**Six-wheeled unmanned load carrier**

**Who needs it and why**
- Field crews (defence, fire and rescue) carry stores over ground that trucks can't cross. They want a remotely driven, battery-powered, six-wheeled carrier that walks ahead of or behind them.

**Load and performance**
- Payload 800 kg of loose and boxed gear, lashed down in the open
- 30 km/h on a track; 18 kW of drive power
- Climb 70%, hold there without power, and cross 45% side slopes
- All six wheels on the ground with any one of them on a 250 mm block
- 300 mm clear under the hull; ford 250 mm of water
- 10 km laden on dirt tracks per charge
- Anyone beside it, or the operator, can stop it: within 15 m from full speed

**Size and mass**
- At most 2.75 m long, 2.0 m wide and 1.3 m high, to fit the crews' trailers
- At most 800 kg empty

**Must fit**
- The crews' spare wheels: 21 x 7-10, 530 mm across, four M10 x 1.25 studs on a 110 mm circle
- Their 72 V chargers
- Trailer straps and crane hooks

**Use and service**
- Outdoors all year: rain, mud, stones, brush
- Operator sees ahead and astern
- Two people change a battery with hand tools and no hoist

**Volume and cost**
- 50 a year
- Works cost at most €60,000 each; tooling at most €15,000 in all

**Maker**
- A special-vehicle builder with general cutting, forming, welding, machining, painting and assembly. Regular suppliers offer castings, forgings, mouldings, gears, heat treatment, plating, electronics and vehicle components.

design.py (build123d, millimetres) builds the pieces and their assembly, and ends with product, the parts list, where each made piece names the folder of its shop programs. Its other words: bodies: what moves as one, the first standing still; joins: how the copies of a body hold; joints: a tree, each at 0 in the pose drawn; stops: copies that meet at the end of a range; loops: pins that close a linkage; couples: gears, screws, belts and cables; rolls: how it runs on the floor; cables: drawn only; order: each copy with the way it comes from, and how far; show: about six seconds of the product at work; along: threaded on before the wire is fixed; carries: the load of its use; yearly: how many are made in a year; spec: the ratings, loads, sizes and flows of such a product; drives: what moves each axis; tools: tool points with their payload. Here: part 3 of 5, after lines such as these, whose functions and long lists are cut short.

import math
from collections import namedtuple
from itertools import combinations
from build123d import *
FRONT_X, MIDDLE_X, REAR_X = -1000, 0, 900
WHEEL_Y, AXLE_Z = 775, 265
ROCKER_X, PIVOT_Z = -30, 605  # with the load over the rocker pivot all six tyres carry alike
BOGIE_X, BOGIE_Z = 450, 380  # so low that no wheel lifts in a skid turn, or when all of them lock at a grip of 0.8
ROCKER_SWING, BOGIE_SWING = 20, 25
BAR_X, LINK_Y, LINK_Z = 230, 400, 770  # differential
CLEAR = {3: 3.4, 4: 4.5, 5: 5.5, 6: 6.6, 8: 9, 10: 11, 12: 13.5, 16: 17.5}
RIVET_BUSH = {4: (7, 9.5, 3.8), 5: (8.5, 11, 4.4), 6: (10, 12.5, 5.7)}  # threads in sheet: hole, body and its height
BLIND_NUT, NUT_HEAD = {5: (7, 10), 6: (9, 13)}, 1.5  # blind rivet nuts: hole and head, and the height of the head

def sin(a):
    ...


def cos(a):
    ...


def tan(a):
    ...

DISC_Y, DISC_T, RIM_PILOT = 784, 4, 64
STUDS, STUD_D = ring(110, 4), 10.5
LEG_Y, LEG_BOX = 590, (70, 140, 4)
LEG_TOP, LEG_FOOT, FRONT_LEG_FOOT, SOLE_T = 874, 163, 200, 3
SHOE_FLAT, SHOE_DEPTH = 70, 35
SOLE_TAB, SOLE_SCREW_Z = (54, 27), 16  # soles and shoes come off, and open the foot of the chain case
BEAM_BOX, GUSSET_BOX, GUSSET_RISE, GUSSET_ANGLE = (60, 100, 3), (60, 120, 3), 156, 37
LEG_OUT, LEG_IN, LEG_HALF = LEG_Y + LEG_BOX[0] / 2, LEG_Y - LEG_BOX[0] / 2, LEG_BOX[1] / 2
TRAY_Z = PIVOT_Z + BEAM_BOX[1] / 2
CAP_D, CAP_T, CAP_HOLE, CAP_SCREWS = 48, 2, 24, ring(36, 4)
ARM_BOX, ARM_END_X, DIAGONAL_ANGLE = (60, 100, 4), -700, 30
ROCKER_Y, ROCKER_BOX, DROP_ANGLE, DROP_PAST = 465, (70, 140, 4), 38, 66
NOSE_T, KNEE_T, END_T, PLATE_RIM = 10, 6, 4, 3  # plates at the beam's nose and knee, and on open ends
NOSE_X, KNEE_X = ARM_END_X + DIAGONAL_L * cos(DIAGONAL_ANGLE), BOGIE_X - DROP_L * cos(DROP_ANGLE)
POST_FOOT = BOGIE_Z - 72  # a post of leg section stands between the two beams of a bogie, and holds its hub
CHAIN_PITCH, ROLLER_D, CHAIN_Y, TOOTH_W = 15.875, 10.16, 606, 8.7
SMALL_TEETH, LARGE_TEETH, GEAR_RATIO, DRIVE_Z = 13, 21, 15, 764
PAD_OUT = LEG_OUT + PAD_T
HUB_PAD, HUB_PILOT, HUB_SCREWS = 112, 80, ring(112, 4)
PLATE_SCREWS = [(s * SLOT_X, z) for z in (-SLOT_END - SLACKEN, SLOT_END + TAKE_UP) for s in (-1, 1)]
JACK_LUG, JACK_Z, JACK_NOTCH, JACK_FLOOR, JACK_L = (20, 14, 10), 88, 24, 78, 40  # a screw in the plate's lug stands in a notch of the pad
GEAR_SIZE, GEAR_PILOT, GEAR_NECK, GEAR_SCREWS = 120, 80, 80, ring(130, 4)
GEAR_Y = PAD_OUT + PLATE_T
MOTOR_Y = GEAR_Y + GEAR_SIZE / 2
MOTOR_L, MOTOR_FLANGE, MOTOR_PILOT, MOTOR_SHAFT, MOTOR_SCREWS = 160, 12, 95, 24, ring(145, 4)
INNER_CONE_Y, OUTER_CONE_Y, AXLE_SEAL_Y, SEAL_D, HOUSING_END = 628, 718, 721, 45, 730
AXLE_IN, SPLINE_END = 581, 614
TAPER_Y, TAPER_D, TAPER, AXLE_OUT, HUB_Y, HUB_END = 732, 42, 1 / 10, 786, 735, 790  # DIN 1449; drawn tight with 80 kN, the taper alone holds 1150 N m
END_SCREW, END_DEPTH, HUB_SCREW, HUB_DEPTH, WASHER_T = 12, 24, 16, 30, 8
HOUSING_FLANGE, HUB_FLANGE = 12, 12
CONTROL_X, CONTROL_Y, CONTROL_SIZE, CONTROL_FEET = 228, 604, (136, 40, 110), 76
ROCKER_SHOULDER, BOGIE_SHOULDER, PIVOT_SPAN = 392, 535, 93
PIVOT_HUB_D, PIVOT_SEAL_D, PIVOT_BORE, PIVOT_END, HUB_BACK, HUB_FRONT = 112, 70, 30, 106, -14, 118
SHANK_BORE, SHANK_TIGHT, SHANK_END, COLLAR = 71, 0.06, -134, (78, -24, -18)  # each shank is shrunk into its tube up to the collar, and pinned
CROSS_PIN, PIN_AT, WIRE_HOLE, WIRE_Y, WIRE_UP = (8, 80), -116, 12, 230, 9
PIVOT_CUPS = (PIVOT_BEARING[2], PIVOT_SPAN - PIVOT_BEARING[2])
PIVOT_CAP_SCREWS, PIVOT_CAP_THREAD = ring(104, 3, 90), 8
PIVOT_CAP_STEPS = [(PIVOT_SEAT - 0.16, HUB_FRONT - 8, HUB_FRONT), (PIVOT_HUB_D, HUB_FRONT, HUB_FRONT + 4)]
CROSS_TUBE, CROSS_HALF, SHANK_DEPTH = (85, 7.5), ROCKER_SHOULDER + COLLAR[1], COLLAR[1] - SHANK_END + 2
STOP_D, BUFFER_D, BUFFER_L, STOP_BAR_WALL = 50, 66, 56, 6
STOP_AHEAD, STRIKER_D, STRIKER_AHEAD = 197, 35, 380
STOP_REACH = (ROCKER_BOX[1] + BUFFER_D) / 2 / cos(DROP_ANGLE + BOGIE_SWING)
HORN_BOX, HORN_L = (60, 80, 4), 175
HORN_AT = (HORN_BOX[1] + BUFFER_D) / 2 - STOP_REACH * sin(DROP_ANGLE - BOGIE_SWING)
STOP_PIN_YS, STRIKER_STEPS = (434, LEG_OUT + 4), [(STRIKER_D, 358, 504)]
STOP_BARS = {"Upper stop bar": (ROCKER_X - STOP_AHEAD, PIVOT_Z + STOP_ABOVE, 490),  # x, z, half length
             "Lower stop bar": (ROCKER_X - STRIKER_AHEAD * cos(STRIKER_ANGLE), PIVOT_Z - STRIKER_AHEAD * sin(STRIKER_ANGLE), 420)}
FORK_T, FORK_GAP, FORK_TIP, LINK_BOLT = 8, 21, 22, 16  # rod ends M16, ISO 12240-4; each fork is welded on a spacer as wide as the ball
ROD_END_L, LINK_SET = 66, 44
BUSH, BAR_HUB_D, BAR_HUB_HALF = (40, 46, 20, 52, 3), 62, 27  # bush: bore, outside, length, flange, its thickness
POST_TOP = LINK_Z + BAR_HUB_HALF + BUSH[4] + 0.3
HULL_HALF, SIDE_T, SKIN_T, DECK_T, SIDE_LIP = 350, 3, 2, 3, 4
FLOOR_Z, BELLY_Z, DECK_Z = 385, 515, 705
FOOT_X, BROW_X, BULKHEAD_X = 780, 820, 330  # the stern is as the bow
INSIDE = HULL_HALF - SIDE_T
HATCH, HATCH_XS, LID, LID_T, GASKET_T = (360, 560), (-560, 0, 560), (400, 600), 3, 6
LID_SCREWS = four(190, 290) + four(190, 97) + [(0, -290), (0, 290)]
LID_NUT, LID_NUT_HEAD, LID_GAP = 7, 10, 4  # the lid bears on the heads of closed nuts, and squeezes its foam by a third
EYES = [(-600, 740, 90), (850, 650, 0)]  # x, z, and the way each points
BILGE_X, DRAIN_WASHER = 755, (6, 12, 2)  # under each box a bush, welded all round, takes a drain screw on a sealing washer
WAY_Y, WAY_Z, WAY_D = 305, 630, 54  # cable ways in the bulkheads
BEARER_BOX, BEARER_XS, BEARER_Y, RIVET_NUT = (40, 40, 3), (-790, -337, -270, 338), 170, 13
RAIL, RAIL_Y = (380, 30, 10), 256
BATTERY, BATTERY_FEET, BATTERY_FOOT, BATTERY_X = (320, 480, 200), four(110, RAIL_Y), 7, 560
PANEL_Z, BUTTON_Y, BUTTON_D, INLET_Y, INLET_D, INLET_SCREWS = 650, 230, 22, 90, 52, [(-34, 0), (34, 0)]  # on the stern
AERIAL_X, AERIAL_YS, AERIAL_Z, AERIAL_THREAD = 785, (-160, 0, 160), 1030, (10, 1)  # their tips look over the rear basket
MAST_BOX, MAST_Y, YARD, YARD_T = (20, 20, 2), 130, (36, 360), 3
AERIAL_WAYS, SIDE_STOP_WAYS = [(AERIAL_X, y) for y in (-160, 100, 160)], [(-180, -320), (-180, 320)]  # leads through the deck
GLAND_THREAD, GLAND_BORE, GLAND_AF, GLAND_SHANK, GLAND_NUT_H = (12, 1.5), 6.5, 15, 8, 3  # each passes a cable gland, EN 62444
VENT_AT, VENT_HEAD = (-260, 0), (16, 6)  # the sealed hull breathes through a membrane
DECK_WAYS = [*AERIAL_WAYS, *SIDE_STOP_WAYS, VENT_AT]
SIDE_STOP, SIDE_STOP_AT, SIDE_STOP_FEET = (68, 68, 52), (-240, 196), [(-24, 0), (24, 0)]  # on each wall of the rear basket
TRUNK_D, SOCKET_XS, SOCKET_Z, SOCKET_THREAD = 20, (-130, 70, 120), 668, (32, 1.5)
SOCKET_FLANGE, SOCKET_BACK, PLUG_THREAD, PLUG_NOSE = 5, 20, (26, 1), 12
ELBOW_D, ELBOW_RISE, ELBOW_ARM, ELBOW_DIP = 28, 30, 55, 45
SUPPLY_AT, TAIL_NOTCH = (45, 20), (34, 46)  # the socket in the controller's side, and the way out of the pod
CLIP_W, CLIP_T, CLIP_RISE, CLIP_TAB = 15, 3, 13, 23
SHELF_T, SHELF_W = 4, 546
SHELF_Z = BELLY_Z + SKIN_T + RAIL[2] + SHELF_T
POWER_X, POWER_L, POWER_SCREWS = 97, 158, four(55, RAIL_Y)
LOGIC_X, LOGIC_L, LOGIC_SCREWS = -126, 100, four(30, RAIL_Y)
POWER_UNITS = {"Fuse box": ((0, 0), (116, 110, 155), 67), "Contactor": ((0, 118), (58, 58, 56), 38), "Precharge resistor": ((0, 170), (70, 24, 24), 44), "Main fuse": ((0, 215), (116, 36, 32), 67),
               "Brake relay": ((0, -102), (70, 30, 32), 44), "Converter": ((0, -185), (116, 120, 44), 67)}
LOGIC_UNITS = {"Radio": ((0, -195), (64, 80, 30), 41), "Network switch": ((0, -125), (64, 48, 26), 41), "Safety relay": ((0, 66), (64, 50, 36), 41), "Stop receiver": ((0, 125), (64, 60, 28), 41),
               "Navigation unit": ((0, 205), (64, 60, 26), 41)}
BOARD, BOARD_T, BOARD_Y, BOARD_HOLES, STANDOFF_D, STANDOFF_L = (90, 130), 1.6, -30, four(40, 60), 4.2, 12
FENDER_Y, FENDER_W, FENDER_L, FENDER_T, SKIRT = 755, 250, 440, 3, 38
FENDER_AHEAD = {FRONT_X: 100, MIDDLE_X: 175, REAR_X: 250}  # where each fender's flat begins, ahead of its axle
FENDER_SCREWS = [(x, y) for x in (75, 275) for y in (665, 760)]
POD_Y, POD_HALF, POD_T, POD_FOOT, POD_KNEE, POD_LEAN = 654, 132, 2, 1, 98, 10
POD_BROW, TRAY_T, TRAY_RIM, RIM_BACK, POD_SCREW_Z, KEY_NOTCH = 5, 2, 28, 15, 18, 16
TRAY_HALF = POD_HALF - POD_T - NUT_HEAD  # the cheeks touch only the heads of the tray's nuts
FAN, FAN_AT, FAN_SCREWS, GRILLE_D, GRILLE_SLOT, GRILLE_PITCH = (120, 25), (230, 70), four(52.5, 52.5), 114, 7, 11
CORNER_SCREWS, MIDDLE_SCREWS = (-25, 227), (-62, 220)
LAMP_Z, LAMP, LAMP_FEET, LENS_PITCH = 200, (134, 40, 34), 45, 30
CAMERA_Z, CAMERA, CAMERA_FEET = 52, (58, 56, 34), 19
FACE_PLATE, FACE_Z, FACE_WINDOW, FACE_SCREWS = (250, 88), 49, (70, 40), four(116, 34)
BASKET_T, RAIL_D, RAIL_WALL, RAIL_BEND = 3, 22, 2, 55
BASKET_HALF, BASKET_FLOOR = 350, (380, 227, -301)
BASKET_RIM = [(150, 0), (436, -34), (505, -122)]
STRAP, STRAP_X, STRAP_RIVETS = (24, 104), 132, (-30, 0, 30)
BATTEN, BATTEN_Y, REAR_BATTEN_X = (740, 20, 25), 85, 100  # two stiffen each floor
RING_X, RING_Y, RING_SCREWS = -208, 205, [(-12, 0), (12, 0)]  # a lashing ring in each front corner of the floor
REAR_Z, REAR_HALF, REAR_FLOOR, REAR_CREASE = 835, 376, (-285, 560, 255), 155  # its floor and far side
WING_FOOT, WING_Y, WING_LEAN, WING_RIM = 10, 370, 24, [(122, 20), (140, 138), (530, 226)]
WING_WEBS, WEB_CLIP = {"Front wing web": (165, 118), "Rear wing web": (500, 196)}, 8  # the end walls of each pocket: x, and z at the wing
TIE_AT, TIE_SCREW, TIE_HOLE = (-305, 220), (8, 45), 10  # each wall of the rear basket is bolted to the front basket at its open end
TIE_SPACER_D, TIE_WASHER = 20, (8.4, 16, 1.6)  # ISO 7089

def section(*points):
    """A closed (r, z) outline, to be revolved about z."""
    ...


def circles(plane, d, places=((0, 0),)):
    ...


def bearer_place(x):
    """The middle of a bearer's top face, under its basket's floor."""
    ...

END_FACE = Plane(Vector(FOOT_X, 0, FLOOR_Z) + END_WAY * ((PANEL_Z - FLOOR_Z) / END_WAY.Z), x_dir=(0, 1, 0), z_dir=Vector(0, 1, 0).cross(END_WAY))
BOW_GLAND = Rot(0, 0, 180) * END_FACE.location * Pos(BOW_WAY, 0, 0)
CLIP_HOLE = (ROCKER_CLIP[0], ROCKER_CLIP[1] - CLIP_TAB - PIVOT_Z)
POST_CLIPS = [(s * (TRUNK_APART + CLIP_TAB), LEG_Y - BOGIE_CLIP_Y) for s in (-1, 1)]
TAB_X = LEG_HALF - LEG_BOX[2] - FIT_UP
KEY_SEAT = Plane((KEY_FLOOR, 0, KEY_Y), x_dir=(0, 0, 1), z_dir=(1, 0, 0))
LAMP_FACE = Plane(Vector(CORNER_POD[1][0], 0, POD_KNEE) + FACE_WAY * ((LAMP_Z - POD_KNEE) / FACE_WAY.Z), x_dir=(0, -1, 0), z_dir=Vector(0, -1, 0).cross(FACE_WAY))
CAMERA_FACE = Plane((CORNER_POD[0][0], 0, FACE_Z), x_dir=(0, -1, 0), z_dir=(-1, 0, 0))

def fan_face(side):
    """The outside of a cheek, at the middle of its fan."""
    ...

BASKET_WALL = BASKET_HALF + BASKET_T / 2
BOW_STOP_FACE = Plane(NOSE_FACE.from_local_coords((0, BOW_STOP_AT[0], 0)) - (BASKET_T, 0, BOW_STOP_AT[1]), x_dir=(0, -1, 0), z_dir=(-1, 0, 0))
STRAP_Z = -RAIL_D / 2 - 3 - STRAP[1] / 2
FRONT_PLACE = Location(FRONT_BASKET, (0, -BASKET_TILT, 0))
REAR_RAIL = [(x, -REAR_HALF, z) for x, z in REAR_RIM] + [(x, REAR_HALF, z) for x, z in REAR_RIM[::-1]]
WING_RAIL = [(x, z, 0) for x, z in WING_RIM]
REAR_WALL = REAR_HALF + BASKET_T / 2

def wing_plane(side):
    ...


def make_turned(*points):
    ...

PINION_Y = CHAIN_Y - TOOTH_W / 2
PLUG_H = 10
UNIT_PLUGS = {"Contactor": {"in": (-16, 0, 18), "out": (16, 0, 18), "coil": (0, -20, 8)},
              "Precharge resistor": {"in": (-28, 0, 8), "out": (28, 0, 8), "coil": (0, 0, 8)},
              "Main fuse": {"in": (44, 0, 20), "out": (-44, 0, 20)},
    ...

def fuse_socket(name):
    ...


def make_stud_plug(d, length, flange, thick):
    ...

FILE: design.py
def make_shaft_plug():
    with BuildPart() as plug:
        add(make_tube_cap(PIVOT_BORE + 6, 3))
        extrude(circles(Plane.XY, 3.2, [(0, WIRE_UP)]), 12, both=True, mode=Mode.SUBTRACT)
    return plug.part


def make_lashing_ring():
    """A saddle on two screws, with its ring lying flat; they are drawn as one"""
    with BuildPart() as saddle:
        with BuildSketch():
            RectangleRounded(42, 18, 4)
            with Locations((0, 24)):
                RectangleRounded(36, 38, 14)
                RectangleRounded(26, 28, 9, mode=Mode.SUBTRACT)
            with Locations(*RING_SCREWS):
                Circle(CLEAR[6] / 2, mode=Mode.SUBTRACT)
        extrude(amount=4)
    return saddle.part


def make_side_stop_box():
    with BuildPart() as box:
        with BuildSketch():
            RectangleRounded(*SIDE_STOP[:2], 6)
        extrude(amount=SIDE_STOP[2])
        extrude(circles(Plane.XZ, 14, [(0, SIDE_STOP[2] / 2)]), SIDE_STOP[1] / 2 + PLUG_H)
        extrude(circles(Plane.XY, 4, SIDE_STOP_FEET), 9, mode=Mode.SUBTRACT)
    return box.part


MUSHROOM = [(15, 0), (15, 12), (9, 12), (9, 18), (20, 20), (20, 26), (12, 31), (0, 32)]


def make_side_stop():
    return make_turned((0, 0), *MUSHROOM)


def make_stop_button():
    r = BUTTON_D / 2
    return make_turned((0, -45), (r - 1.5, -45), (r - 1.5, -14), (r, -14), (r, 0), *MUSHROOM)


def make_inlet(handle):
    """The service disconnect with its handle, or the charging socket with its cap."""
    with BuildPart() as inlet:
        with BuildSketch():
            RectangleRounded(82, 64, 8)
            with Locations(*INLET_SCREWS):
                Circle(CLEAR[4] / 2, mode=Mode.SUBTRACT)
        extrude(amount=4)
        extrude(circles(Plane.XY.offset(-40), INLET_D), 58)
        if handle:
            with Locations((0, 0, 26)):
                Box(14, 58, 18)
    return inlet.part


def make_aerial():
    r = AERIAL_THREAD[0] / 2
    return make_turned((0, -10), (r, -10), (r, 0), (16, 0), (16, 12), (9, 22), (7, 95), (0, 98))


def make_gland():
    """Its cap nut squeezes a rubber ring on the lead; it is drawn open"""
    r = GLAND_THREAD[0] / 2
    with BuildPart() as gland:
        revolve(section((0, -GLAND_SHANK), (r, -GLAND_SHANK), (r, 5.5), (8.4, 5.5), (8.4, 16), (8, 17), (r, 22), (0, 22)))
        with BuildSketch():
            RegularPolygon(GLAND_AF / 2, 6, major_radius=False)
        extrude(amount=3.5)
        Hole(GLAND_BORE / 2)
    return gland.part


def make_vent():
    with BuildPart() as vent:
        with BuildSketch():
            RegularPolygon(VENT_HEAD[0] / 2, 6, major_radius=False)
        extrude(amount=VENT_HEAD[1])
        extrude(circles(Plane.XY, GLAND_THREAD[0]), -GLAND_SHANK)
    return vent.part


def make_grommet(d, wall):
    r = d / 2
    return make_turned((r - 3, -2), (r + 1, -2), (r + 2, 0), (r, 0), (r, wall), (r + 3, wall), (r + 3, wall + 2), (r - 3, wall + 2))


def make_tube_cap(d, wall):
    """Its ribs are 3% larger than the bore."""
    return make_stud_plug(1.03 * (d - 2 * wall), 10, d, 2)


def make_rivet():
    grip = 2 * BASKET_T
    return make_turned((0, -grip - 2.5), (3.8, -grip - 2.5), (3.8, -grip), (2.5, -grip), (2.5, 0), (4.4, 0), (3.4, 2), (0, 3))


# ================================================================ where each copy stands
Station = namedtuple("Station", "name x side tail carrier")  # tail: the way along x in which its motor and pod point
SIDES = {"left": -1, "right": 1}
STATIONS = [Station(f"{axle} {name}", x, side, tail, f"{name} {carrier}") for name, side in SIDES.items()
            for axle, x, tail, carrier in (("front", FRONT_X, 1, "rocker"), ("middle", MIDDLE_X, 1, "bogie"), ("rear", REAR_X, -1, "bogie"))]
FLIP = Rot(180, 0, 0)
COPIES = {}


def place(piece, body, unit, *locations):
    COPIES.setdefault(piece, []).extend((body, unit, location) for location in locations)


def copies(piece, shape):
    return [location * shape for _, _, location in COPIES[piece]]


def named(piece, unit=None):
    return [f"{piece}-{k}" for k, copy in enumerate(COPIES[piece], 1) if unit in (None, copy[1])]


def facing(x, y, z, side):
    """A place at y from the middle on that side, with its z outward and its y up."""
    return Plane((x, side * y, z), x_dir=(-side, 0, 0), z_dir=(0, side, 0)).location


def spread(location, places, z=0, turn=Location()):
    return [location * Pos(x, y, z) * turn for x, y in places]


def tube_end(points):
    return Plane(points[0], z_dir=Vector(points[0]) - Vector(points[1])).location


def pod_place(st):
    return Location((st.x, st.side * POD_Y, TRAY_Z), (0, 0, 90 - 90 * st.tail))


def tray_of(st):
    return ("Left middle tray", "Right middle tray")[st.side > 0] if st.x == MIDDLE_X else ("Corner tray A", "Corner tray B")[st.side * st.tail > 0]


def pod_of(st):
    kind = "middle" if st.x == MIDDLE_X else "corner"
    return f"{kind.capitalize()} hood", *[f"{hand} {kind} {'fan cheek' if s != st.side * st.tail else 'cheek'}" for hand, s in (("Left", -1), ("Right", 1))]


def leg_of(st):
    return ("Front leg", "Shoe") if st.x == FRONT_X else ("Leg", "Sole")


def fender_of(st):
    return ("Left fender", "Right fender")[st.side > 0]


def pod_plug(st):
    x, z = SUPPLY_AT
    return Plane((st.x + st.tail * (CONTROL_X + x), st.side * (CONTROL_Y + CONTROL_SIZE[1] / 2), TRAY_Z + TRAY_T + z), x_dir=(st.tail, 0, 0), z_dir=(0, st.side, 0))


def hull_plug(st):
    """It dips toward the plug on its pod."""
    x, way = SOCKET_XS[(FRONT_X, REAR_X, MIDDLE_X).index(st.x)], -1 if st.x == FRONT_X else 1
    return Plane((x, st.side * (HULL_HALF + SOCKET_FLANGE), SOCKET_Z), x_dir=(way * cos(ELBOW_DIP), 0, -sin(ELBOW_DIP)), z_dir=(0, st.side, 0))


def fan_place(st):
    return pod_place(st) * fan_face(-st.side * st.tail).location


def lay_station(st):
    x, side, tail, unit = st.x, st.side, st.tail, st.name
    wheel, pinion, rotor = f"{unit} wheel", f"{unit} pinion", f"{unit} rotor"
    axle, drive, pod = facing(x, 0, AXLE_Z, side), facing(x, 0, DRIVE_Z, side), pod_place(st)
    motor = Plane((x + tail * GEAR_NECK, side * MOTOR_Y, DRIVE_Z), x_dir=(0, tail, 0), z_dir=(tail, 0, 0)).location
    fender = Pos(x - FENDER_AHEAD[x], side * FENDER_Y, TRAY_Z)
    control = pod * Pos(CONTROL_X, side * tail * (CONTROL_Y - POD_Y), TRAY_T)
    inner, outer = axle * Pos(0, 0, INNER_CONE_Y), axle * Pos(0, 0, OUTER_CONE_Y) * FLIP
    feet, fender_screws = [(-CONTROL_FEET, 0), (CONTROL_FEET, 0)], [(u, side * (v - FENDER_Y)) for u, v in FENDER_SCREWS]
    pod_screws = MIDDLE_SCREWS if x == MIDDLE_X else CORNER_SCREWS
    leg, sole = leg_of(st)
    tabs = [Plane((x + s * TAB_X, side * LEG_Y, (FRONT_LEG_FOOT if x == FRONT_X else LEG_FOOT) + SOLE_SCREW_Z), z_dir=(s, 0, 0)).location for s in (-1, 1)]
    lug = drive * Location((0, JACK_Z, PAD_OUT - JACK_LUG[1] / 2), (-90, 0, 0))
    fixed = {
        leg: [axle * Pos(0, 0, LEG_Y)],
        sole: [Pos(x, side * LEG_Y, FRONT_LEG_FOOT - SHOE_DEPTH if x == FRONT_X else LEG_FOOT - SOLE_T)],
        "Sole bush": tabs, "Sole screw": [tab * Pos(0, 0, LEG_HALF - TAB_X) for tab in tabs],
        "Gusset": [Location((x + tail * LEG_HALF, side * LEG_Y, TRAY_Z - BEAM_BOX[1]), (0, 0, 90 - 90 * tail)) * Rot(0, -GUSSET_ANGLE, 0)],
        "Hub pad": [axle * Pos(0, 0, LEG_OUT)],
        "Gearbox pad": [drive * Pos(0, 0, LEG_OUT)],
        tray_of(st): [pod],
        "Pod nut": [pod * facing(u, TRAY_HALF, POD_SCREW_Z, s) for s in (-1, 1) for u in pod_screws],
        "Tray stud": spread(control, feet, -TRAY_T),
        "Fender bush": spread(fender, fender_screws, 0, FLIP),
        "Bearing housing": [axle],
        "Housing screw": spread(axle, HUB_SCREWS, PAD_OUT + HOUSING_FLANGE),
        "Axle bearing cup": [inner, outer],
        "Axle seal": [axle * Pos(0, 0, AXLE_SEAL_Y + 8) * FLIP],
        "Leg cap": [axle * Pos(0, 0, LEG_IN) * FLIP],
        "Cap screw": spread(axle, CAP_SCREWS, LEG_IN - CAP_T, FLIP),
        "Leg plug": [Pos(x, side * LEG_Y, LEG_TOP)],
        "Chain": [axle * Pos(0, 0, CHAIN_Y)],
        "Motor plate": [drive * Pos(0, 0, PAD_OUT)],
        "Jack lug": [lug], "Jack screw": [lug * Pos(0, 0, JACK_FLOOR + JACK_L - JACK_Z)],
        "Plate screw": spread(drive, PLATE_SCREWS, GEAR_Y),
        "Gearbox screw": spread(drive, GEAR_SCREWS, PAD_OUT + 0.05, FLIP),
        "Gearbox case": [Plane((x, side * GEAR_Y, DRIVE_Z), x_dir=(tail, 0, 0), z_dir=(0, side, 0)).location],
        "Motor stator": [motor], "Motor brake": [motor], "Motor encoder": [motor],
        "Motor screw": spread(motor, MOTOR_SCREWS, MOTOR_FLANGE),
        "Motor controller": [control], "Trunk plug": [pod_plug(st).location],
        "Fan": [fan_place(st) * Pos(0, 0, -POD_T) * FLIP], "Fan screw": spread(fan_place(st), FAN_SCREWS),
        "Controller nut": spread(control, feet, 4),
        fender_of(st): [fender],
        "Fender screw": spread(fender, fender_screws, -FENDER_T, FLIP),
        **{piece: [pod] for piece in pod_of(st)},
        "Pod screw": [pod * facing(u, POD_HALF, POD_SCREW_Z, s) for s in (-1, 1) for u in pod_screws],
    }
    if x != MIDDLE_X:
        lamp, plate = pod * LAMP_FACE.location, pod * CAMERA_FACE.location
        camera = plate * Pos(0, CAMERA_Z - FACE_Z, POD_T)
        fixed |= {"Lamp": [lamp], "Lamp lenses": [lamp], "Lamp screw": spread(lamp, [(-LAMP_FEET, 0), (LAMP_FEET, 0)], -POD_T, FLIP),
                  "Camera plate": [plate], "Panel bush": spread(plate, FACE_SCREWS), "Face screw": spread(plate, FACE_SCREWS, POD_T), "Camera": [camera], "Camera glass": [camera],
                  "Camera screw": spread(camera, [(-CAMERA_FEET, 0), (CAMERA_FEET, 0)], -POD_T, FLIP)}
    turning = {
        "Axle": [axle], "Axle bearing cone": [inner, outer], "Cone sleeve": [axle], "Large sprocket": [axle], "Wheel hub": [axle],
        "Key": [axle * KEY_SEAT.location],
        "End washer": [axle * Pos(0, 0, AXLE_IN - 1) * FLIP], "End screw": [axle * Pos(0, 0, AXLE_IN - 1 - WASHER_T) * FLIP],
        "Hub washer": [axle * Pos(0, 0, HUB_END)], "Hub screw": [axle * Pos(0, 0, HUB_END + WASHER_T)],
        "Wheel stud": spread(axle, STUDS, DISC_Y - HUB_FLANGE), "Wheel nut": spread(axle, STUDS, DISC_Y + DISC_T),
        "Rim": [axle * Pos(0, 0, WHEEL_Y)], "Tyre": [axle * Pos(0, 0, WHEEL_Y)],
    }
    upper = {"Gearbox output": [drive * Pos(0, 0, GEAR_Y)], "Small sprocket": [drive],
             "End washer": [drive * Pos(0, 0, PINION_Y) * FLIP], "End screw": [drive * Pos(0, 0, PINION_Y - WASHER_T) * FLIP]}
    for body, pieces in ((st.carrier, fixed), (wheel, turning), (pinion, upper), (rotor, {"Motor rotor": [motor], "Gearbox input": [motor]})):
        for piece, locations in pieces.items():
            place(piece, body, unit, *locations)
    socket = facing(hull_plug(st).origin.X, HULL_HALF, SOCKET_Z, side)
    place("Trunk socket", "hull", "hull", socket)
    place("Socket nut", "hull", "hull", socket * Pos(0, 0, -SIDE_T) * FLIP * Rot(0, 0, 30))
    place("Trunk plug", "hull", "hull", hull_plug(st).location)

def lay_pivot(unit, at, shaft_body, hub_body):
    near, far = at, at * Pos(0, 0, PIVOT_SPAN) * FLIP
    place("Pivot shaft", shaft_body, unit, at)
    place("Pivot bearing cone", shaft_body, unit, near, far)
    place("Pivot locknut", shaft_body, unit, at * Pos(0, 0, PIVOT_SPAN))
    place("Angle sensor", shaft_body, unit, at * Pos(0, 0, PIVOT_END))
    place("Cross pin", shaft_body, unit, at * Location((-CROSS_PIN[1] / 2, 0, PIN_AT), (0, 90, 0)))
    place("Pivot hub", hub_body, unit, at)
    place("Pivot bearing cup", hub_body, unit, near, far)
    place("Circlip", hub_body, unit, *[end * Pos(0, 0, PIVOT_CUPS[0]) for end in (near, far)])
    place("Pivot cap screw", hub_body, unit, *spread(at, PIVOT_CAP_SCREWS, PIVOT_CAP_STEPS[1][2]))
    place("Pivot seal", hub_body, unit, at * Pos(0, 0, HUB_BACK + 1))
    place("Pivot cap", hub_body, unit, at)
    place("Sensor magnet", hub_body, unit, at * Pos(0, 0, PIVOT_CAP_STEPS[0][1]))


def pivot_place(x, y, z, side):
    return Plane((x, side * y, z), x_dir=(-1, 0, 0), z_dir=(0, side, 0)).location


def lay_clip(body, at):
    place("Clip nut", body, body, at)
    place("Trunk clip", body, body, at * Pos(0, 0, NUT_HEAD))
    place("Clip screw", body, body, at * Pos(0, 0, NUT_HEAD + CLIP_T))


def lay_side(name, side):
    rocker, bogie, link = f"{name} rocker", f"{name} bogie", f"{name} link"
    low_pivot = pivot_place(BOGIE_X, BOGIE_SHOULDER, BOGIE_Z, side)
    lay_pivot(rocker, pivot_place(ROCKER_X, ROCKER_SHOULDER, PIVOT_Z, side), "hull", rocker)
    lay_pivot(bogie, low_pivot, rocker, bogie)
    drop, across_x = Location((BOGIE_X, side * ROCKER_Y, BOGIE_Z), (0, DROP_ANGLE, 0)), Rot(0, 90, 0)
    horn = drop * Pos(HORN_AT, 0, ROCKER_BOX[1] / 2)
    for piece, locations in {
        f"{name.capitalize()} rocker beam": [Pos(0, side * ROCKER_Y, PIVOT_Z)],
        f"{name.capitalize()} rocker arm": [Pos(0, side * LEG_Y, PIVOT_Z)],
        "Rocker diagonal": [Location((ARM_END_X, side * LEG_Y, PIVOT_Z), (0, 0, -side * DIAGONAL_ANGLE)) * Rot(90 - 90 * side, 0, 0)],
        "Nose plate": [Pos(NOSE_X, side * ROCKER_Y, PIVOT_Z) * across_x],
        "Knee plate": [Location((KNEE_X, side * ROCKER_Y, PIVOT_Z), (0, DROP_ANGLE / 2, 0)) * across_x * Pos(0, 0, -KNEE_T / 2)],
        "Rocker drop": [drop], "End plate": [drop * Pos(DROP_PAST, 0, 0) * across_x],
        "Bogie sleeve": [low_pivot], "Shaft plug": [facing(BOGIE_X, BOGIE_SHOULDER + SHANK_END, BOGIE_Z, side) * Rot(0, 180, 0)],
        "Stop horn": [horn], "Horn plug": [horn * Pos(0, 0, HORN_L)],
        "Crank": [facing(ROCKER_X, y, PIVOT_Z, side) for y in (LINK_Y - FORK_GAP / 2 - FORK_T, LINK_Y + FORK_GAP / 2)],
    }.items():
        place(piece, rocker, rocker, *locations)
    lay_clip(rocker, Plane((CLIP_HOLE[0], side * (ROCKER_Y - ROCKER_BOX[0] / 2), PIVOT_Z + CLIP_HOLE[1]), x_dir=(0, 0, 1), z_dir=(0, -side, 0)).location)
    pin, cap = facing(BOGIE_X, 0, BOGIE_Z + STOP_REACH, side), Location((BOGIE_X, side * LEG_Y, TRAY_Z), (0, 0, 90 + 90 * side))
    for piece, locations in {
        "Bogie post": [facing(BOGIE_X, LEG_Y, BOGIE_Z, side)], "Post cap": [cap], "End plate": [Pos(BOGIE_X, side * LEG_Y, POST_FOOT - END_T)],
        "Bogie beam": [Location((BOGIE_X + s * LEG_HALF, side * LEG_Y, PIVOT_Z), (0, 0, 90 - 90 * s)) for s in (-1, 1)],
        "Stop pin": [pin], "Buffer": [pin * Pos(0, 0, ROCKER_Y - BUFFER_L / 2)], "Stop bar cap": [pin * Pos(0, 0, STOP_PIN_YS[0]) * FLIP, pin * Pos(0, 0, STOP_PIN_YS[1])],
    }.items():
        place(piece, bogie, bogie, *locations)
    for x, y in POST_CLIPS:
        lay_clip(bogie, cap * Location((x, y, END_T), (0, 0, 180 * (x > 0))))
    place("Wire sleeve", "hull", name, Location((ROCKER_X - CROSS_TUBE[0] / 2 - 8, side * WIRE_Y, PIVOT_Z), (0, 90, 0)))
    place("Eye plate", "hull", name, *[Plane((x, side * HULL_HALF, z), x_dir=(cos(way), 0, sin(way)), z_dir=(0, side, 0)).location for x, z, way in EYES])
    place("Mast", "hull", name, Pos(AERIAL_X, side * MAST_Y, DECK_Z))
    place("Striker", rocker, rocker, facing(ROCKER_X - STRIKER_AHEAD, 0, PIVOT_Z, side))
    for x, z, half in STOP_BARS.values():
        place("Buffer", "hull", name, facing(x, half - BUFFER_L - 2, z, side))
        place("Stop bar cap", "hull", name, facing(x, half, z, side))
    place("Bearer knee", "hull", name, Plane((BEARER_XS[-1] + side * SIDE_T / 2, side * INSIDE, DECK_Z), x_dir=(0, -side, 0), z_dir=(-side, 0, 0)).location)
    reach = FORK_GAP / 2 + FORK_T
    for body, at in ((rocker, Plane((ROCKER_X, side * LINK_Y, LINK_Z), x_dir=(1, 0, 0), z_dir=(0, -side, 0)).location), ("differential", Location((BAR_X, side * LINK_Y, LINK_Z), (0, 0, 180)))):
        place("Rod end ball", body, link, at)
        place("Link bolt", body, link, at * Pos(0, 0, reach))
        place("Link bolt nut", body, link, at * Pos(0, 0, -reach) * FLIP)
        place("Rod end eye", link, link, at)
        place("Link locknut", link, link, at * Pos(LINK_SET, 0, 0) * Rot(0, -90, 0))
    place("Link", link, link, Location((ROCKER_X + LINK_SET, side * LINK_Y, LINK_Z), (0, 90, 0)))
    place("Hull side", "hull", name, Plane((0, side * (HULL_HALF - SIDE_T / 2) + SIDE_T / 2, 0), x_dir=(1, 0, 0), z_dir=(0, -1, 0)).location)


def unit_place(name):
    shelf, units = (POWER_X, POWER_UNITS) if name in POWER_UNITS else (LOGIC_X, LOGIC_UNITS)
    (x, y), _, _ = units[name]
    return Pos(shelf + x, y, SHELF_Z)


BATTERY_Z = FLOOR_Z + SKIN_T + RAIL[2]
BOARD_AT = Pos(LOGIC_X, BOARD_Y, SHELF_Z - SHELF_T + STANDOFF_L)


def lay_hull():
    def put(piece, *locations, unit="hull"):
        place(piece, "hull", unit, *locations)

    put("Bow plate", Rot(0, 0, 180))
    put("Stern plate", Location())
    put("Belly plate", Pos(0, 0, BELLY_Z))
    put("Deck", Pos(0, 0, DECK_Z - DECK_T))
    put("Cross tube", Plane((ROCKER_X, 0, PIVOT_Z), x_dir=(-1, 0, 0), z_dir=(0, 1, 0)).location)
    put("Tube web", Plane((ROCKER_X - SIDE_T / 2, 0, BELLY_Z + SKIN_T), x_dir=(0, 1, 0), z_dir=(1, 0, 0)).location)
    for piece, (x, z, _) in STOP_BARS.items():
        put(piece, facing(x, 0, z, 1))
    put("Bar post", Pos(BAR_X, 0, 0))
    put("Shelf rail", *[Pos(0, y, BELLY_Z + SKIN_T) for y in (-RAIL_Y, RAIL_Y)])
    for x in BEARER_XS:
        put("Bearer", bearer_place(x) * Pos(0, 0, -BEARER_BOX[1] / 2))
        for piece, z in (("Rivet nut", -16), ("Basket screw", BASKET_T)):
            put(piece, *spread(bearer_place(x), [(0, -BEARER_Y), (0, BEARER_Y)], z), unit="front" if x < REAR_FLOOR[0] else "rear")
    for x in HATCH_XS:
        lid = Pos(x, 0, DECK_Z + LID_GAP)
        put("Lid gasket", Pos(x, 0, DECK_Z))
        put("Lid nut", *spread(Pos(x, 0, DECK_Z), LID_SCREWS))
        put("Lid", lid)
        put("Lid screw", *spread(lid, LID_SCREWS, LID_T))
    for s in (-1, 1):
        put("Battery rail", *[Pos(s * BATTERY_X, y, FLOOR_Z + SKIN_T) for y in (-RAIL_Y, RAIL_Y)])
        put("Battery", Pos(s * BATTERY_X, 0, BATTERY_Z))
        put("Battery screw", *spread(Pos(s * BATTERY_X, 0, BATTERY_Z), BATTERY_FEET, BATTERY_FOOT))
        put("Grommet", *[Location((s * BULKHEAD_X, y, WAY_Z), (0, s * 90, 0)) for y in (-WAY_Y, WAY_Y)])
        bilge = Pos(s * BILGE_X, 0, FLOOR_Z + SKIN_T)
        put("Drain bush", bilge, unit=("bow", "stern")[s > 0])
        washer = bilge * Pos(0, 0, -SKIN_T - RIVET_BUSH[6][2]) * FLIP
        put("Drain washer", washer)
        put("Drain screw", washer * Pos(0, 0, DRAIN_WASHER[2]))
        put("Stop button", END_FACE.location * Pos(s * BUTTON_Y, 0, 0))
        put("Stop button nut", END_FACE.location * Pos(s * BUTTON_Y, 0, -SKIN_T) * FLIP)
        put(("Charging socket", "Service disconnect")[s > 0], END_FACE.location * Pos(s * INLET_Y, 0, 0))
        put("Panel bush", *spread(END_FACE.location * Pos(s * INLET_Y, 0, 0), INLET_SCREWS))
        put("Inlet screw", *spread(END_FACE.location * Pos(s * INLET_Y, 0, 0), INLET_SCREWS, 4))
    put("Yard", Pos(AERIAL_X, 0, AERIAL_Z - YARD_T))
    put("Aerial", *[Pos(AERIAL_X, y, AERIAL_Z) for y in AERIAL_YS])
    put("Aerial nut", *[Pos(AERIAL_X, y, AERIAL_Z - YARD_T) * FLIP for y in AERIAL_YS])
    put("Cable gland", *spread(Pos(0, 0, DECK_Z), AERIAL_WAYS + SIDE_STOP_WAYS))
    put("Vent", Pos(*VENT_AT, DECK_Z))
    put("Gland nut", *spread(Pos(0, 0, DECK_Z), DECK_WAYS, -DECK_T, FLIP))
    for piece, x, screws, units in (("Power shelf", POWER_X, POWER_SCREWS, POWER_UNITS), ("Logic shelf", LOGIC_X, LOGIC_SCREWS, LOGIC_UNITS)):
        put(piece, Pos(x, 0, SHELF_Z - SHELF_T))
        put("Shelf screw", *spread(Pos(x, 0, SHELF_Z), screws))
        for name, (_, _, feet) in units.items():
            put(name, unit_place(name))
            put("Shelf bush", *spread(unit_place(name), [(-feet, 0), (feet, 0)]), unit=piece)
            put("Unit screw", *spread(unit_place(name), [(-feet, 0), (feet, 0)], 4), unit=piece)
    put("Vehicle board", BOARD_AT)
    put("Standoff", *spread(BOARD_AT, BOARD_HOLES, -STANDOFF_L))
    put("Board screw", *spread(BOARD_AT, BOARD_HOLES, BOARD_T))

    bar = Pos(BAR_X, 0, LINK_Z)
    place("Bar hub", "differential", "bar", bar)
    place("Bar plate", "differential", "bar", bar * Pos(0, 0, -FORK_GAP / 2 - FORK_T), bar * Pos(0, 0, FORK_GAP / 2))
    place("Bar bush", "differential", "bar", *[bar * turn * Pos(0, 0, BAR_HUB_HALF) for turn in (FLIP, Location())])
    put("Hub washer", Pos(BAR_X, 0, POST_TOP), unit="bar")
    put("Hub screw", Pos(BAR_X, 0, POST_TOP + WASHER_T), unit="bar")

    front, rear = FRONT_PLACE, Pos(0, 0, REAR_Z)
    put("Front tub", front)
    put("Front rail", front, front * Rot(0, 0, 180))
    put("Rear tub", rear)
    put("Rear rail", rear)
    bow_stop = front * BOW_STOP_FACE.location
    put("Bow stop plate", front)
    put("Side stop box", bow_stop, unit="bow")
    put("Side stop", bow_stop * Pos(0, 0, SIDE_STOP[2]), unit="bow")
    put("Side stop screw", *spread(bow_stop, SIDE_STOP_FEET, -BASKET_T, FLIP), unit="bow")
    put("Cable gland", BOW_GLAND, unit="bow")
    put("Gland nut", BOW_GLAND * Pos(0, 0, -SKIN_T) * FLIP, unit="bow")
    for unit, floor in (("front", front * Pos(0, 0, BASKET_FLOOR[2])), ("rear", rear * Pos(REAR_BATTEN_X, 0, 0))):
        put("Floor batten", *spread(floor, [(0, -BATTEN_Y), (0, BATTEN_Y)], BASKET_T), unit=unit)
    for name, side in SIDES.items():
        straps = [front * facing(x, BASKET_WALL, STRAP_Z, side) for x in (-STRAP_X, STRAP_X)]
        put("Wall strap", *straps, unit=name)
        put("Strap rivet", *[strap * Pos(0, z, BASKET_T) for strap in straps for z in STRAP_RIVETS], unit=name)
        put("Lashing plate", front * Location((RAIL_D / 2 + 0.1 - BASKET_RIM[-1][0], side * (BASKET_WALL - BASKET_T), BASKET_RIM[-1][1] + side * BASKET_T / 2), (90 + 90 * side, 0, 0)))
        saddle, box = front * Location((RING_X, side * RING_Y, BASKET_FLOOR[2] + BASKET_T), (0, 0, 90 + 90 * side)), rear * facing(SIDE_STOP_AT[0], REAR_WALL, SIDE_STOP_AT[1], side)
        put("Lashing ring", saddle)
        put("Ring screw", *spread(saddle, RING_SCREWS, 4))
        put("Ring nut", *spread(saddle, RING_SCREWS, -BASKET_T, FLIP))
        put("Side stop box", box, unit=name)
        put("Side stop", box * Pos(0, 0, SIDE_STOP[2]), unit=name)
        put("Side stop screw", *spread(box, SIDE_STOP_FEET, -BASKET_T, FLIP))
        tie = rear * facing(TIE_AT[0], 0, TIE_AT[1], side)
        inner, outer = tie * Pos(0, 0, BASKET_WALL - BASKET_T) * FLIP, tie * Pos(0, 0, REAR_WALL)
        put("Tie spacer", tie, unit=name)
        put("Tie washer", inner, outer)
        put("Tie screw", inner * Pos(0, 0, TIE_WASHER[2]))
        put("Tie nut", outer * Pos(0, 0, TIE_WASHER[2]))
        put(f"{name.capitalize()} wing", rear)
        for piece, (x, _) in WING_WEBS.items():
            put(piece, rear * Plane((x, 0, 0), x_dir=(0, side, 0), z_dir=(side, 0, 0)).location, unit=name)
        wing = rear * wing_plane(side).location * Pos(0, 0, side * BASKET_T / 2)
        put("Wing rail", wing)
        put("Rail cap", rear * tube_end(REAR_RAIL[::-side]), wing * tube_end(WING_RAIL), wing * tube_end(WING_RAIL[::-1]), unit=name)


lay_hull()
for side_name, side_sign in SIDES.items():
    lay_side(side_name, side_sign)
for station in STATIONS:
    lay_station(station)


# ================================================================ what holds what, and the order of assembly
UP, DOWN = [0, 0, 1], [0, 0, -1]
JOINS = []


def one(piece, unit=None, k=0):
    return named(piece, unit)[k]


def join(how, first, *others):
    JOINS.extend([first, other, how] for other in others)


def put(names, way=None, travel=100, **more):
    step = {"put": [names] if isinstance(names, str) else list(names), **more}
    return step | {"from": list(way), "travel": travel} if way else step


def group(name, *steps):
    return {"group": name, "steps": list(steps)}


def way_of(piece, unit=None, sign=1, k=0):
    """The way in which a copy's own z points."""
    location = [c[2] for c in COPIES[piece] if unit in (None, c[1])][k]
    return [round(sign * v, 6) for v in Plane(location).z_dir]


def driven(piece, unit=None, travel=40, then=None):
    """Steps for screws or rivets, each along its own axis; then: the rest of the way out of a closed room."""
    ways = {}
    for k, name in enumerate(named(piece, unit)):
        ways.setdefault(tuple(way_of(piece, unit, 1, k)), []).append(name)
    return [put(names, path=[[v * travel for v in way], then]) if then else put(names, way, travel) for way, names in ways.items()]


def bushes(sheet, piece, unit):
    """Rivet bushes go in from behind, and their spigots are flared."""
    join("crimp", sheet, *named(piece, unit))
    return [put(name, way_of(piece, unit, -1, k), 12) for k, name in enumerate(named(piece, unit))]


def blind_nuts(sheet, piece, unit):
    join("crimp", sheet, *named(piece, unit))
    return driven(piece, unit, 14)


def clip_steps(sheet, unit):
    return [*blind_nuts(sheet, "Clip nut", unit), *driven("Trunk clip", unit, 20), *driven("Clip screw", unit)]


def leg_welds(st, beam):
    """MIG fillets round gusset, tray and pads."""
    leg, gusset, tray = (one(piece, st.name) for piece in (leg_of(st)[0], "Gusset", tray_of(st)))
    pads = [one("Hub pad", st.name), one("Gearbox pad", st.name)]
    join("weld", leg, beam, gusset, tray, *pads)
    join("weld", beam, gusset, tray)
    join("press", tray, *named("Tray stud", st.name))
    return [put(leg, [-st.tail, 0, 0]), put(gusset, [st.tail, 0, -1]),
            group(f"{st.name} tray", put(tray), put(named("Tray stud", st.name), DOWN, 20), *bushes(tray, "Fender bush", st.name), *blind_nuts(tray, "Pod nut", st.name)), put(f"@{st.name} tray", UP, 260),
            put(pads[0], [0, st.side, 0]), put(pads[1], path=[[0, st.side * 20, 0], [0, 0, 250]])]


def drive_steps(st):
    """From the welded leg to the closed pod. The large sprocket goes up through the open foot in the loop of the chain, and hangs in it,
    in sight and reach, while the axle enters. Flange sealant closes the leg at sole, housing, cap and motor plate; it isn't drawn"""
    unit, out, inward, tail = st.name, [0, st.side, 0], [0, -st.side, 0], [st.tail, 0, 0]

    def a(piece, k=0):
        return one(piece, unit, k)

    sole, hood, *cheeks = map(a, (leg_of(st)[1], *pod_of(st)))
    join("press", a("Bearing housing"), *named("Axle bearing cup", unit), a("Axle seal"))
    join("press", a("Axle"), *named("Axle bearing cone", unit), a("Key"))
    join("weld", a("Motor plate"), a("Jack lug"))
    join("press", a("Wheel hub"), *named("Wheel stud", unit))
    join("press", a(leg_of(st)[0]), a("Leg plug"))
    join("weld", hood, *cheeks)  # TIG, ground flush
    lights = []
    if st.x != MIDDLE_X:
        join("glue", a("Lamp"), a("Lamp lenses"))
        lights = [put([a("Lamp"), a("Lamp lenses")], way_of("Lamp", unit)), *driven("Lamp screw", unit, 60, [0, 0, -300]),
                  group(f"{unit} camera", put(a("Camera plate")), put([a("Camera"), a("Camera glass")], way_of("Camera", unit)), *driven("Camera screw", unit)),
                  put(f"@{unit} camera", way_of("Camera", unit)), *driven("Face screw", unit)]
    return [
        put(a(fender_of(st)), path=[[0, 0, -10], [0, st.side * 300, 0]]), *driven("Fender screw", unit),
        group(f"{unit} plate", put(a("Motor plate")), put(a("Jack lug"), inward)),
        group(f"{unit} gearmotor", put([a("Gearbox case"), a("Gearbox output"), a("Gearbox input")]), put(f"@{unit} plate", inward), *driven("Gearbox screw", unit),
              put(a("Small sprocket"), inward), put(a("End washer", 1), inward), put(a("End screw", 1), inward),
              put([a("Motor stator"), a("Motor rotor"), a("Motor brake"), a("Motor encoder")], tail), put(named("Motor screw", unit), tail, 200)),
        put(a("Large sprocket"), path=[[0, -st.side * 10, 0], [0, 0, -170]]), put(f"@{unit} gearmotor", path=[[0, st.side * 62, 0], [0, 0, 250]]), put(a("Chain"), in_place="threaded"),
        group(f"{unit} cartridge", put(a("Bearing housing")), put([a("Axle bearing cup"), a("Axle bearing cone")], inward), put(a("Cone sleeve"), out),
              put([a("Axle bearing cup", 1), a("Axle bearing cone", 1)], out), put(a("Axle seal"), out), put(a("Axle"), out, 200), put(a("Key"), [-st.side, 0, 0])),
        put(f"@{unit} cartridge", out, 120), *driven("Housing screw", unit),
        put(a("End washer"), DOWN, 140), put(a("End screw"), inward), put(a("Leg cap"), inward), *driven("Cap screw", unit),
        *driven("Jack screw", unit), *driven("Plate screw", unit, 40, [-st.tail * 200, 0, 0]), put(a("Leg plug"), UP),
        group(f"{unit} sole", put(sole), *bushes(sole, "Sole bush", unit)), put(f"@{unit} sole", DOWN, 40), *driven("Sole screw", unit),
        put(a("Motor controller"), UP, 250), *driven("Controller nut", unit, 150), put(a("Trunk plug"), path=[[0, st.side * 14, 0], [st.tail * 90, 0, 0], [0, 0, 200]]),
        group(f"{unit} hub", put(a("Wheel hub")), put(named("Wheel stud", unit), inward)), put(f"@{unit} hub", out), put(a("Hub washer"), out), *driven("Hub screw", unit),
        group(f"{unit} pod", put(hood), *bushes(hood, "Panel bush", unit), put(cheeks[0], [0, -st.tail, 0]), put(cheeks[1], [0, st.tail, 0]),
              put(a("Fan"), path=[[0, st.side * 40, 0], [0, 0, -300]]), *driven("Fan screw", unit), *lights),
        put(f"@{unit} pod", UP, 320), *driven("Pod screw", unit),
    ]


def bearing_steps(unit):
    """As in a trailer's hub: both cups are pressed in, and the seal shuts in the greased inner cone."""
    front, back = way_of("Pivot hub", unit), way_of("Pivot hub", unit, -1)
    cups, clips = named("Pivot bearing cup", unit), named("Circlip", unit)
    join("press", one("Pivot hub", unit), *cups, one("Pivot seal", unit))
    join("snap", one("Pivot hub", unit), *clips)
    return [put(clips[0], back), put(clips[1], front), put([cups[0], one("Pivot bearing cone", unit)], back), put(cups[1], front), put(one("Pivot seal", unit), back)]


def shaft_steps(unit, tube):
    """The shaft goes cold into its heated tube, before that is welded in."""
    join("press", tube, one("Pivot shaft", unit), one("Cross pin", unit))
    return [put(one("Pivot shaft", unit), way_of("Pivot shaft", unit), 130), put(one("Cross pin", unit), [1, 0, 0])]


def closing_steps(unit):
    """With the hub on its shaft, the outer cone slides on, the locknut sets the preload, and the cap shuts the hub, on sealant."""
    front = way_of("Pivot hub", unit)
    join("glue", one("Pivot shaft", unit), one("Angle sensor", unit))
    join("glue", one("Pivot cap", unit), one("Sensor magnet", unit))
    return [put(one("Pivot bearing cone", unit, 1), front, 60), put(one("Pivot locknut", unit), front, 60),
            group(f"{unit} cap", put(one("Pivot cap", unit)), put(one("Sensor magnet", unit), [-v for v in front], 10)), put(f"@{unit} cap", front, 30), *driven("Pivot cap screw", unit)]


def side_steps(name, side):
    rocker, bogie, link, out, inward = f"{name} rocker", f"{name} bogie", f"{name} link", [0, side, 0], [0, -side, 0]
    front, middle, rear = [st for st in STATIONS if st.side == side]
    beam, arm = one(f"{name.capitalize()} rocker beam"), one(f"{name.capitalize()} rocker arm")
    hub, diagonal, nose, knee, drop, end, horn, striker = (one(piece, rocker) for piece in ("Pivot hub", "Rocker diagonal", "Nose plate", "Knee plate", "Rocker drop", "End plate", "Stop horn", "Striker"))
    post, cap, pin, sleeve, halves = *(one(piece, bogie) for piece in ("Bogie post", "Post cap", "Stop pin")), one("Bogie sleeve", rocker), named("Bogie beam", bogie)
    join("weld", beam, hub, nose, knee, striker)
    join("weld", diagonal, arm, nose)
    join("weld", drop, knee, end, horn, sleeve)
    join("weld", hub, *named("Crank", rocker))
    join("weld", post, one("Pivot hub", bogie), cap, one("End plate", bogie), pin, *halves)
    join("press", horn, one("Horn plug", rocker))
    join("press", pin, one("Buffer", bogie), *named("Stop bar cap", bogie))
    join("press", one("Pivot shaft", bogie), one("Shaft plug", rocker))
    for k, bar in enumerate(STOP_BARS):
        join("press", one(bar), one("Buffer", name, k), one("Stop bar cap", name, k))
    eyes, balls, locknuts, bolts, nuts = (named(piece, link) for piece in ("Rod end eye", "Rod end ball", "Link locknut", "Link bolt", "Link bolt nut"))
    ends = [step for k, way in enumerate((-1, 1)) for step in (group(f"{link} end {k + 1}", put([eyes[k], balls[k]]), put(locknuts[k], [-way, 0, 0])), put(f"@{link} end {k + 1}", [way, 0, 0]))]
    linking = [group(link, put(one("Link", link)), *ends), put(f"@{link}", UP), put(bolts[0], inward), put(nuts[0], out)]
    return [
        group(f"{bogie} shaft", put(sleeve), *shaft_steps(bogie, sleeve)),
        group(rocker, put(beam), put(hub, inward, 150), *[put(crank, UP) for crank in named("Crank", rocker)[::-1]], put(striker, out, 160), put(nose, [-1, 0, 0]), put(diagonal, [-1, 0, 0]), put(arm, [-1, 0, 0]),
              put(knee, [1, 0, 0]), put(drop, [1, 0, 0]), put(end, way_of("End plate", rocker)), *driven("Stop horn", rocker), put(f"@{bogie} shaft", out, 160), *leg_welds(front, arm),
              *driven("Horn plug", rocker), *driven("Shaft plug", rocker), *clip_steps(beam, rocker), *bearing_steps(rocker), *drive_steps(front), *linking),
        put(named("Buffer", name), out), put(named("Stop bar cap", name), out), put(one("Angle sensor", rocker), out), put(f"@{rocker}", out, 250), *closing_steps(rocker),
        group(bogie, put(post), put(one("Pivot hub", bogie), out, 150), put(pin, inward, 150), put(one("End plate", bogie), DOWN), put(cap, UP), put(halves[0], [-1, 0, 0]), put(halves[1], [1, 0, 0]),
              *leg_welds(middle, halves[0]), *leg_welds(rear, halves[1]), put(one("Buffer", bogie), inward), *driven("Stop bar cap", bogie), *clip_steps(cap, bogie),
              *bearing_steps(bogie), *drive_steps(middle), *drive_steps(rear)),
        put(one("Angle sensor", bogie), out), put(f"@{bogie}", out, 280), *closing_steps(bogie),
        put(bolts[1], UP, 65), put(nuts[1], DOWN, 28),
    ]


def hull_steps():
    sides, bow, stern, belly, deck, tube = named("Hull side"), one("Bow plate"), one("Stern plate"), one("Belly plate"), one("Deck"), one("Cross tube")
    for name, side, knee in zip(SIDES, sides, named("Bearer knee")):
        join("weld", side, bow, stern, belly, deck, tube, *map(one, STOP_BARS), *named("Bearer"), *named("Eye plate", name))
        join("weld", one("Mast", name), deck, one("Yard"))
        join("press", tube, one("Wire sleeve", name))
        join("weld", knee, side, deck, named("Bearer")[-1])
    join("crimp", deck, *named("Lid nut"))
    for end, rails, drain in zip((bow, stern), (named("Battery rail")[:2], named("Battery rail")[2:]), named("Drain bush")):
        join("weld", end, belly, deck, drain, *rails)
    join("weld", belly, one("Bar post"), *named("Shelf rail"))
    join("weld", deck, one("Bar post"))
    join("weld", one("Tube web"), tube, belly)
    for k, nut in enumerate(named("Rivet nut")):
        join("crimp", one("Bearer", None, k // 2), nut)
    join("press", one("Logic shelf"), *named("Standoff"))
    join("weld", one("Bar hub"), *named("Bar plate"))
    join("press", one("Bar hub"), *named("Bar bush"))
    grommets, aft = named("Grommet"), way_of("Stop button")
    glands = []
    for gland, nut, (x, y) in zip(named("Cable gland", "hull") + named("Vent"), named("Gland nut", "hull"), DECK_WAYS):
        to_hatch = min((hatch - x for hatch in HATCH_XS), key=abs)
        glands += [put(gland, path=[[0, 0, 20], [to_hatch, 0, 0], [0, 0, 350]]), put(nut, path=[[0, 0, -30], [to_hatch, -y, 0], [0, 0, 400]])]
    return [
        put(belly), group("bow", put(bow), put(one("Drain bush", "bow"), DOWN, 12)), put("@bow", [-1, 0, 0]),
        group("stern", put(stern), put(one("Drain bush", "stern"), DOWN, 12), *bushes(stern, "Panel bush", "hull")), put("@stern", [1, 0, 0]),
        put(named("Battery rail") + named("Shelf rail"), UP, 350), put(one("Bar post"), UP),
        group("cross tube", put(tube), put(one("Tube web"), DOWN), *[step for name in SIDES for step in shaft_steps(f"{name} rocker", tube)]), put("@cross tube", UP, 300),
        put(sides[0], [0, -1, 0], 170), put(sides[1], [0, 1, 0], 170), put(deck, UP, 160), put(map(one, STOP_BARS), [0, 1, 0], 900), put(named("Bearer"), UP, 150),
        put(named("Bearer knee"), [1, 0, 0]), *driven("Eye plate"), put(named("Mast"), UP), put(one("Yard"), UP), *driven("Lid nut"), *driven("Rivet nut"), *driven("Drain washer"), *driven("Drain screw"),
        put([one("Wire sleeve", name) for name in SIDES], path=[[-40, 0, 0], [0, 0, 300]]), *glands,
        *driven("Cable gland", "bow"), *driven("Gland nut", "bow", 110, [0, 0, 300]),
        put(grommets[:2], [1, 0, 0], 20), put(grommets[2:], [-1, 0, 0], 20), *driven("Trunk socket"), *driven("Socket nut", None, 110, [0, 0, 300]), *driven("Trunk plug", "hull"),
        put(named("Battery"), UP, 500), *driven("Battery screw", None, 350),
        group("power shelf", put(one("Power shelf")), *bushes(one("Power shelf"), "Shelf bush", "Power shelf"), put(map(one, POWER_UNITS), UP), *driven("Unit screw", "Power shelf", 170)),
        group("logic shelf", put(one("Logic shelf")), *bushes(one("Logic shelf"), "Shelf bush", "Logic shelf"), put(named("Standoff"), DOWN, 20), put(one("Vehicle board"), UP), *driven("Board screw"), put(map(one, LOGIC_UNITS), UP), *driven("Unit screw", "Logic shelf")),
        put("@power shelf", UP, 350), put("@logic shelf", UP, 350), *driven("Shelf screw", None, 200),
        put([*named("Stop button"), one("Charging socket"), one("Service disconnect")], aft), *driven("Stop button nut", None, 110, [0, 0, 300]), *driven("Inlet screw"), put(named("Aerial"), UP), *driven("Aerial nut"),
        put(named("Lid gasket"), UP, 150), put(named("Lid"), UP, 150), *driven("Lid screw", None, 20),
        group("bar", put(one("Bar hub")), put(one("Bar plate"), DOWN), put(one("Bar plate", None, 1), UP), *driven("Bar bush")),
        put("@bar", UP), put(one("Hub washer", "bar"), UP), *driven("Hub screw", "bar"),
    ]


def basket_steps():
    front, rear, rails, wings = one("Front tub"), one("Rear tub"), named("Front rail"), [one("Left wing"), one("Right wing")]
    lift = way_of("Front tub")
    join("weld", front, *rails, *named("Lashing plate"), *named("Floor batten", "front"), one("Bow stop plate"))
    join("weld", rails[0], rails[1])
    join("weld", rails[1], *named("Lashing plate"))
    join("weld", rear, one("Rear rail"), *wings, *named("Floor batten", "rear"))
    for name, wing, rail in zip(SIDES, wings, named("Wing rail")):
        join("weld", wing, rail)
        for web in WING_WEBS:
            join("weld", one(web, name), rear, wing)
        join("press", one("Rear rail"), one("Rail cap", name))
        join("press", rail, *named("Rail cap", name)[1:])
    return [
        group("front basket", put(front), put(one("Bow stop plate"), way_of("Front tub", None, -1)), put(named("Floor batten", "front"), lift, 350), put(named("Lashing plate"), lift, 200), *[put(rail, lift, 200) for rail in rails], *driven("Wall strap"), *driven("Strap rivet"),
              *driven("Lashing ring"), *driven("Ring screw"), *driven("Ring nut"),
              put([one("Side stop box", "bow"), one("Side stop", "bow")], way_of("Side stop box", "bow")), *driven("Side stop screw", "bow", 60)),
        group("rear basket", put(rear), put(named("Floor batten", "rear"), UP, 350), put(one("Rear rail"), UP), *[put(wing, [0, side, 0]) for wing, side in zip(wings, (-1, 1))],
              put(named("Front wing web"), [-1, 0, 0]), put(named("Rear wing web"), [1, 0, 0]),
              *[put(rail, [0, side * sin(WING_LEAN), cos(WING_LEAN)], 250) for rail, side in zip(named("Wing rail"), (-1, 1))], *driven("Rail cap"),
              *[put([one("Side stop box", name), one("Side stop", name)], [0, side, 0]) for name, side in SIDES.items()], *driven("Side stop screw", "hull")),
        put("@rear basket", UP, 350), *driven("Basket screw", "rear", 350), put("@front basket", lift, 400), *driven("Basket screw", "front", 350),
        *[put(one("Tie spacer", name), path=[[-80, 0, 0], [0, side * 40, 0], [0, 0, 200]]) for name, side in SIDES.items()],
        *driven("Tie washer"), *driven("Tie screw", None, 60), *driven("Tie nut"),
    ]


def wheel_steps(st):
    out = [0, st.side, 0]
    return [put([one("Rim", st.name), one("Tyre", st.name)], out, 250), put(named("Wheel nut", st.name), out)]


# Each hub is bored in its beam, with the cranks on, or in its post, before the rest is welded on. Welded groups are coated before their bought parts go in,
# and every screw is set with threadlocker. Cables come with their plugs, and are laid before pods and lids are shut; a lead that passes a gland gets its inner plug afterwards.
# The order has no steps for these
ORDER = hull_steps() + [step for name, side in SIDES.items() for step in side_steps(name, side)] + [step for st in STATIONS for step in wheel_steps(st)] + basket_steps()
BODIES = {"hull": []}
for piece_name, piece_copies in COPIES.items():
    for number, (body_name, _, _) in enumerate(piece_copies, 1):
        BODIES.setdefault(body_name, []).append(f"{piece_name}-{number}")

# ================================================================ joints and drives
ACROSS = [0, 1, 0]
JOINTS = [{"name": "differential", "type": "hinge", "on": "hull", "moves": "differential", "at": [BAR_X, 0, LINK_Z], "axis": UP}]
STOPS, LOOPS, COUPLES, DRIVES = [], [], [], []
for side_name, side_sign in SIDES.items():
    rocker_name, bogie_name, link_name = (f"{side_name} {part}" for part in ("rocker", "bogie", "link"))
    JOINTS += [
        {"name": rocker_name, "type": "hinge", "on": "hull", "moves": rocker_name, "at": [ROCKER_X, side_sign * ROCKER_Y, PIVOT_Z], "axis": ACROSS, "range": [-ROCKER_SWING, ROCKER_SWING], "holds_by": "load"},
        {"name": bogie_name, "type": "hinge", "on": rocker_name, "moves": bogie_name, "at": [BOGIE_X, side_sign * LEG_Y, BOGIE_Z], "axis": ACROSS, "range": [-BOGIE_SWING, BOGIE_SWING], "holds_by": "load"},
        {"name": link_name, "type": "ball", "on": rocker_name, "moves": link_name, "at": [ROCKER_X, side_sign * LINK_Y, LINK_Z], "axis": [1, 0, 0]},
    ]
    LOOPS.append({"between": [link_name, "differential"], "type": "ball", "at": [BAR_X, side_sign * LINK_Y, LINK_Z], "axis": UP})
    STOPS += [{"joint": bogie_name, "at": way * BOGIE_SWING, "between": [one("Buffer", bogie_name), one(piece, rocker_name)]} for way, piece in ((-1, "Rocker drop"), (1, "Stop horn"))]
    STOPS += [{"joint": "left rocker", "at": way * side_sign * ROCKER_SWING, "between": [striking, buffer]}
              for way, striking, buffer in zip((-1, 1), (one(f"{side_name.capitalize()} rocker beam"), one("Striker", rocker_name)), named("Buffer", side_name))]
JOINTS.sort(key=lambda joint: joint["name"] != "left rocker")

# In its fan's air each motor gives 12 N m up to 2400 rpm and 3 kW on to 7600 rpm, with 40 N m peak: 30 km/h through 24.2:1 on a rolling radius of 254.
MOTOR_RATED, MOTOR_PEAK, MOTOR_RPM = 12, 40, 7600
EFFICIENCY = 0.9
CHAIN_RATIO = LARGE_TEETH / SMALL_TEETH
RATIO = GEAR_RATIO * CHAIN_RATIO
for station in STATIONS:
    wheel_name, pinion_name, rotor_name = (f"{station.name} {part}" for part in ("wheel", "pinion", "rotor"))
    JOINTS += [{"name": body_name, "type": "hinge", "on": station.carrier, "moves": body_name, "at": [station.x + ahead, station.side * y, z], "axis": axis} for body_name, ahead, y, z, axis in (
        (wheel_name, 0, OUTER_CONE_Y, AXLE_Z, ACROSS), (pinion_name, 0, GEAR_Y, DRIVE_Z, ACROSS), (rotor_name, station.tail * GEAR_NECK, MOTOR_Y, DRIVE_Z, [1, 0, 0]))]
    COUPLES += [{"follows": pinion_name, "drive": wheel_name, "between": [one("Small sprocket", station.name), one("Large sprocket", station.name)], "belt": one("Chain", station.name)},
                {"follows": rotor_name, "drive": pinion_name, "ratio": GEAR_RATIO, "between": [one("Gearbox input", station.name), one("Gearbox output", station.name)], "unit": True}]
    DRIVES.append({"joint": wheel_name, "by": [one("Motor stator", station.name), one("Motor rotor", station.name)], "rated": round(MOTOR_RATED * RATIO * EFFICIENCY), "peak": round(MOTOR_PEAK * RATIO * EFFICIENCY),
                   "speed": round(MOTOR_RPM * 6 / RATIO), "brake": True})

# ================================================================ cables
CABLES = []
MOTOR_LEAD_D, POWER_D, LEAD_D, WIRE_D = 14, 13, 5, 3
ORANGE, RED, SHEATH = "#d9620f rubber", "#b3241c rubber", "black rubber"


def cable(d, finish, *legs):
    """A leg is a body and its corner points; each corner is bent to a radius of 3.3 diameters."""
    bodies = [body for body, *corners in legs for _ in corners]
    points = [Vector(p) for _, *corners in legs for p in corners]
    ways = [(b - a).normalized() for a, b in zip(points, points[1:])]
    through = [(bodies[0], points[0], ways[0])]
    for body, p, a, b in zip(bodies[1:], points[1:], ways, ways[1:]):
        back = 3.3 * d * tan(a.get_angle(b) / 2)
        through += [(body, p - a * back, a), (body, p + b * back, b)] if back > 0.2 else [(body, p, b)]
    through.append((bodies[-1], points[-1], ways[-1]))
    CABLES.append({"d": d, "finish": finish, "through": [[body, [round(v, 2) for v in p], [round(v, 4) for v in way]] for body, p, way in through]})


def wire(d, finish, *points):
    cable(d, finish, ("hull", *points))


def over(p, z):
    return Vector(p.X, p.Y, z)


def plug(unit, name):
    x, y, _ = UNIT_PLUGS[unit][name]
    return (unit_place(unit) * Pos(x, y, (POWER_UNITS | LOGIC_UNITS)[unit][1][2] + PLUG_H)).position


def fuse_plug(name):
    return unit_place("Fuse box").position + fuse_socket(name).offset(PLUG_H).origin
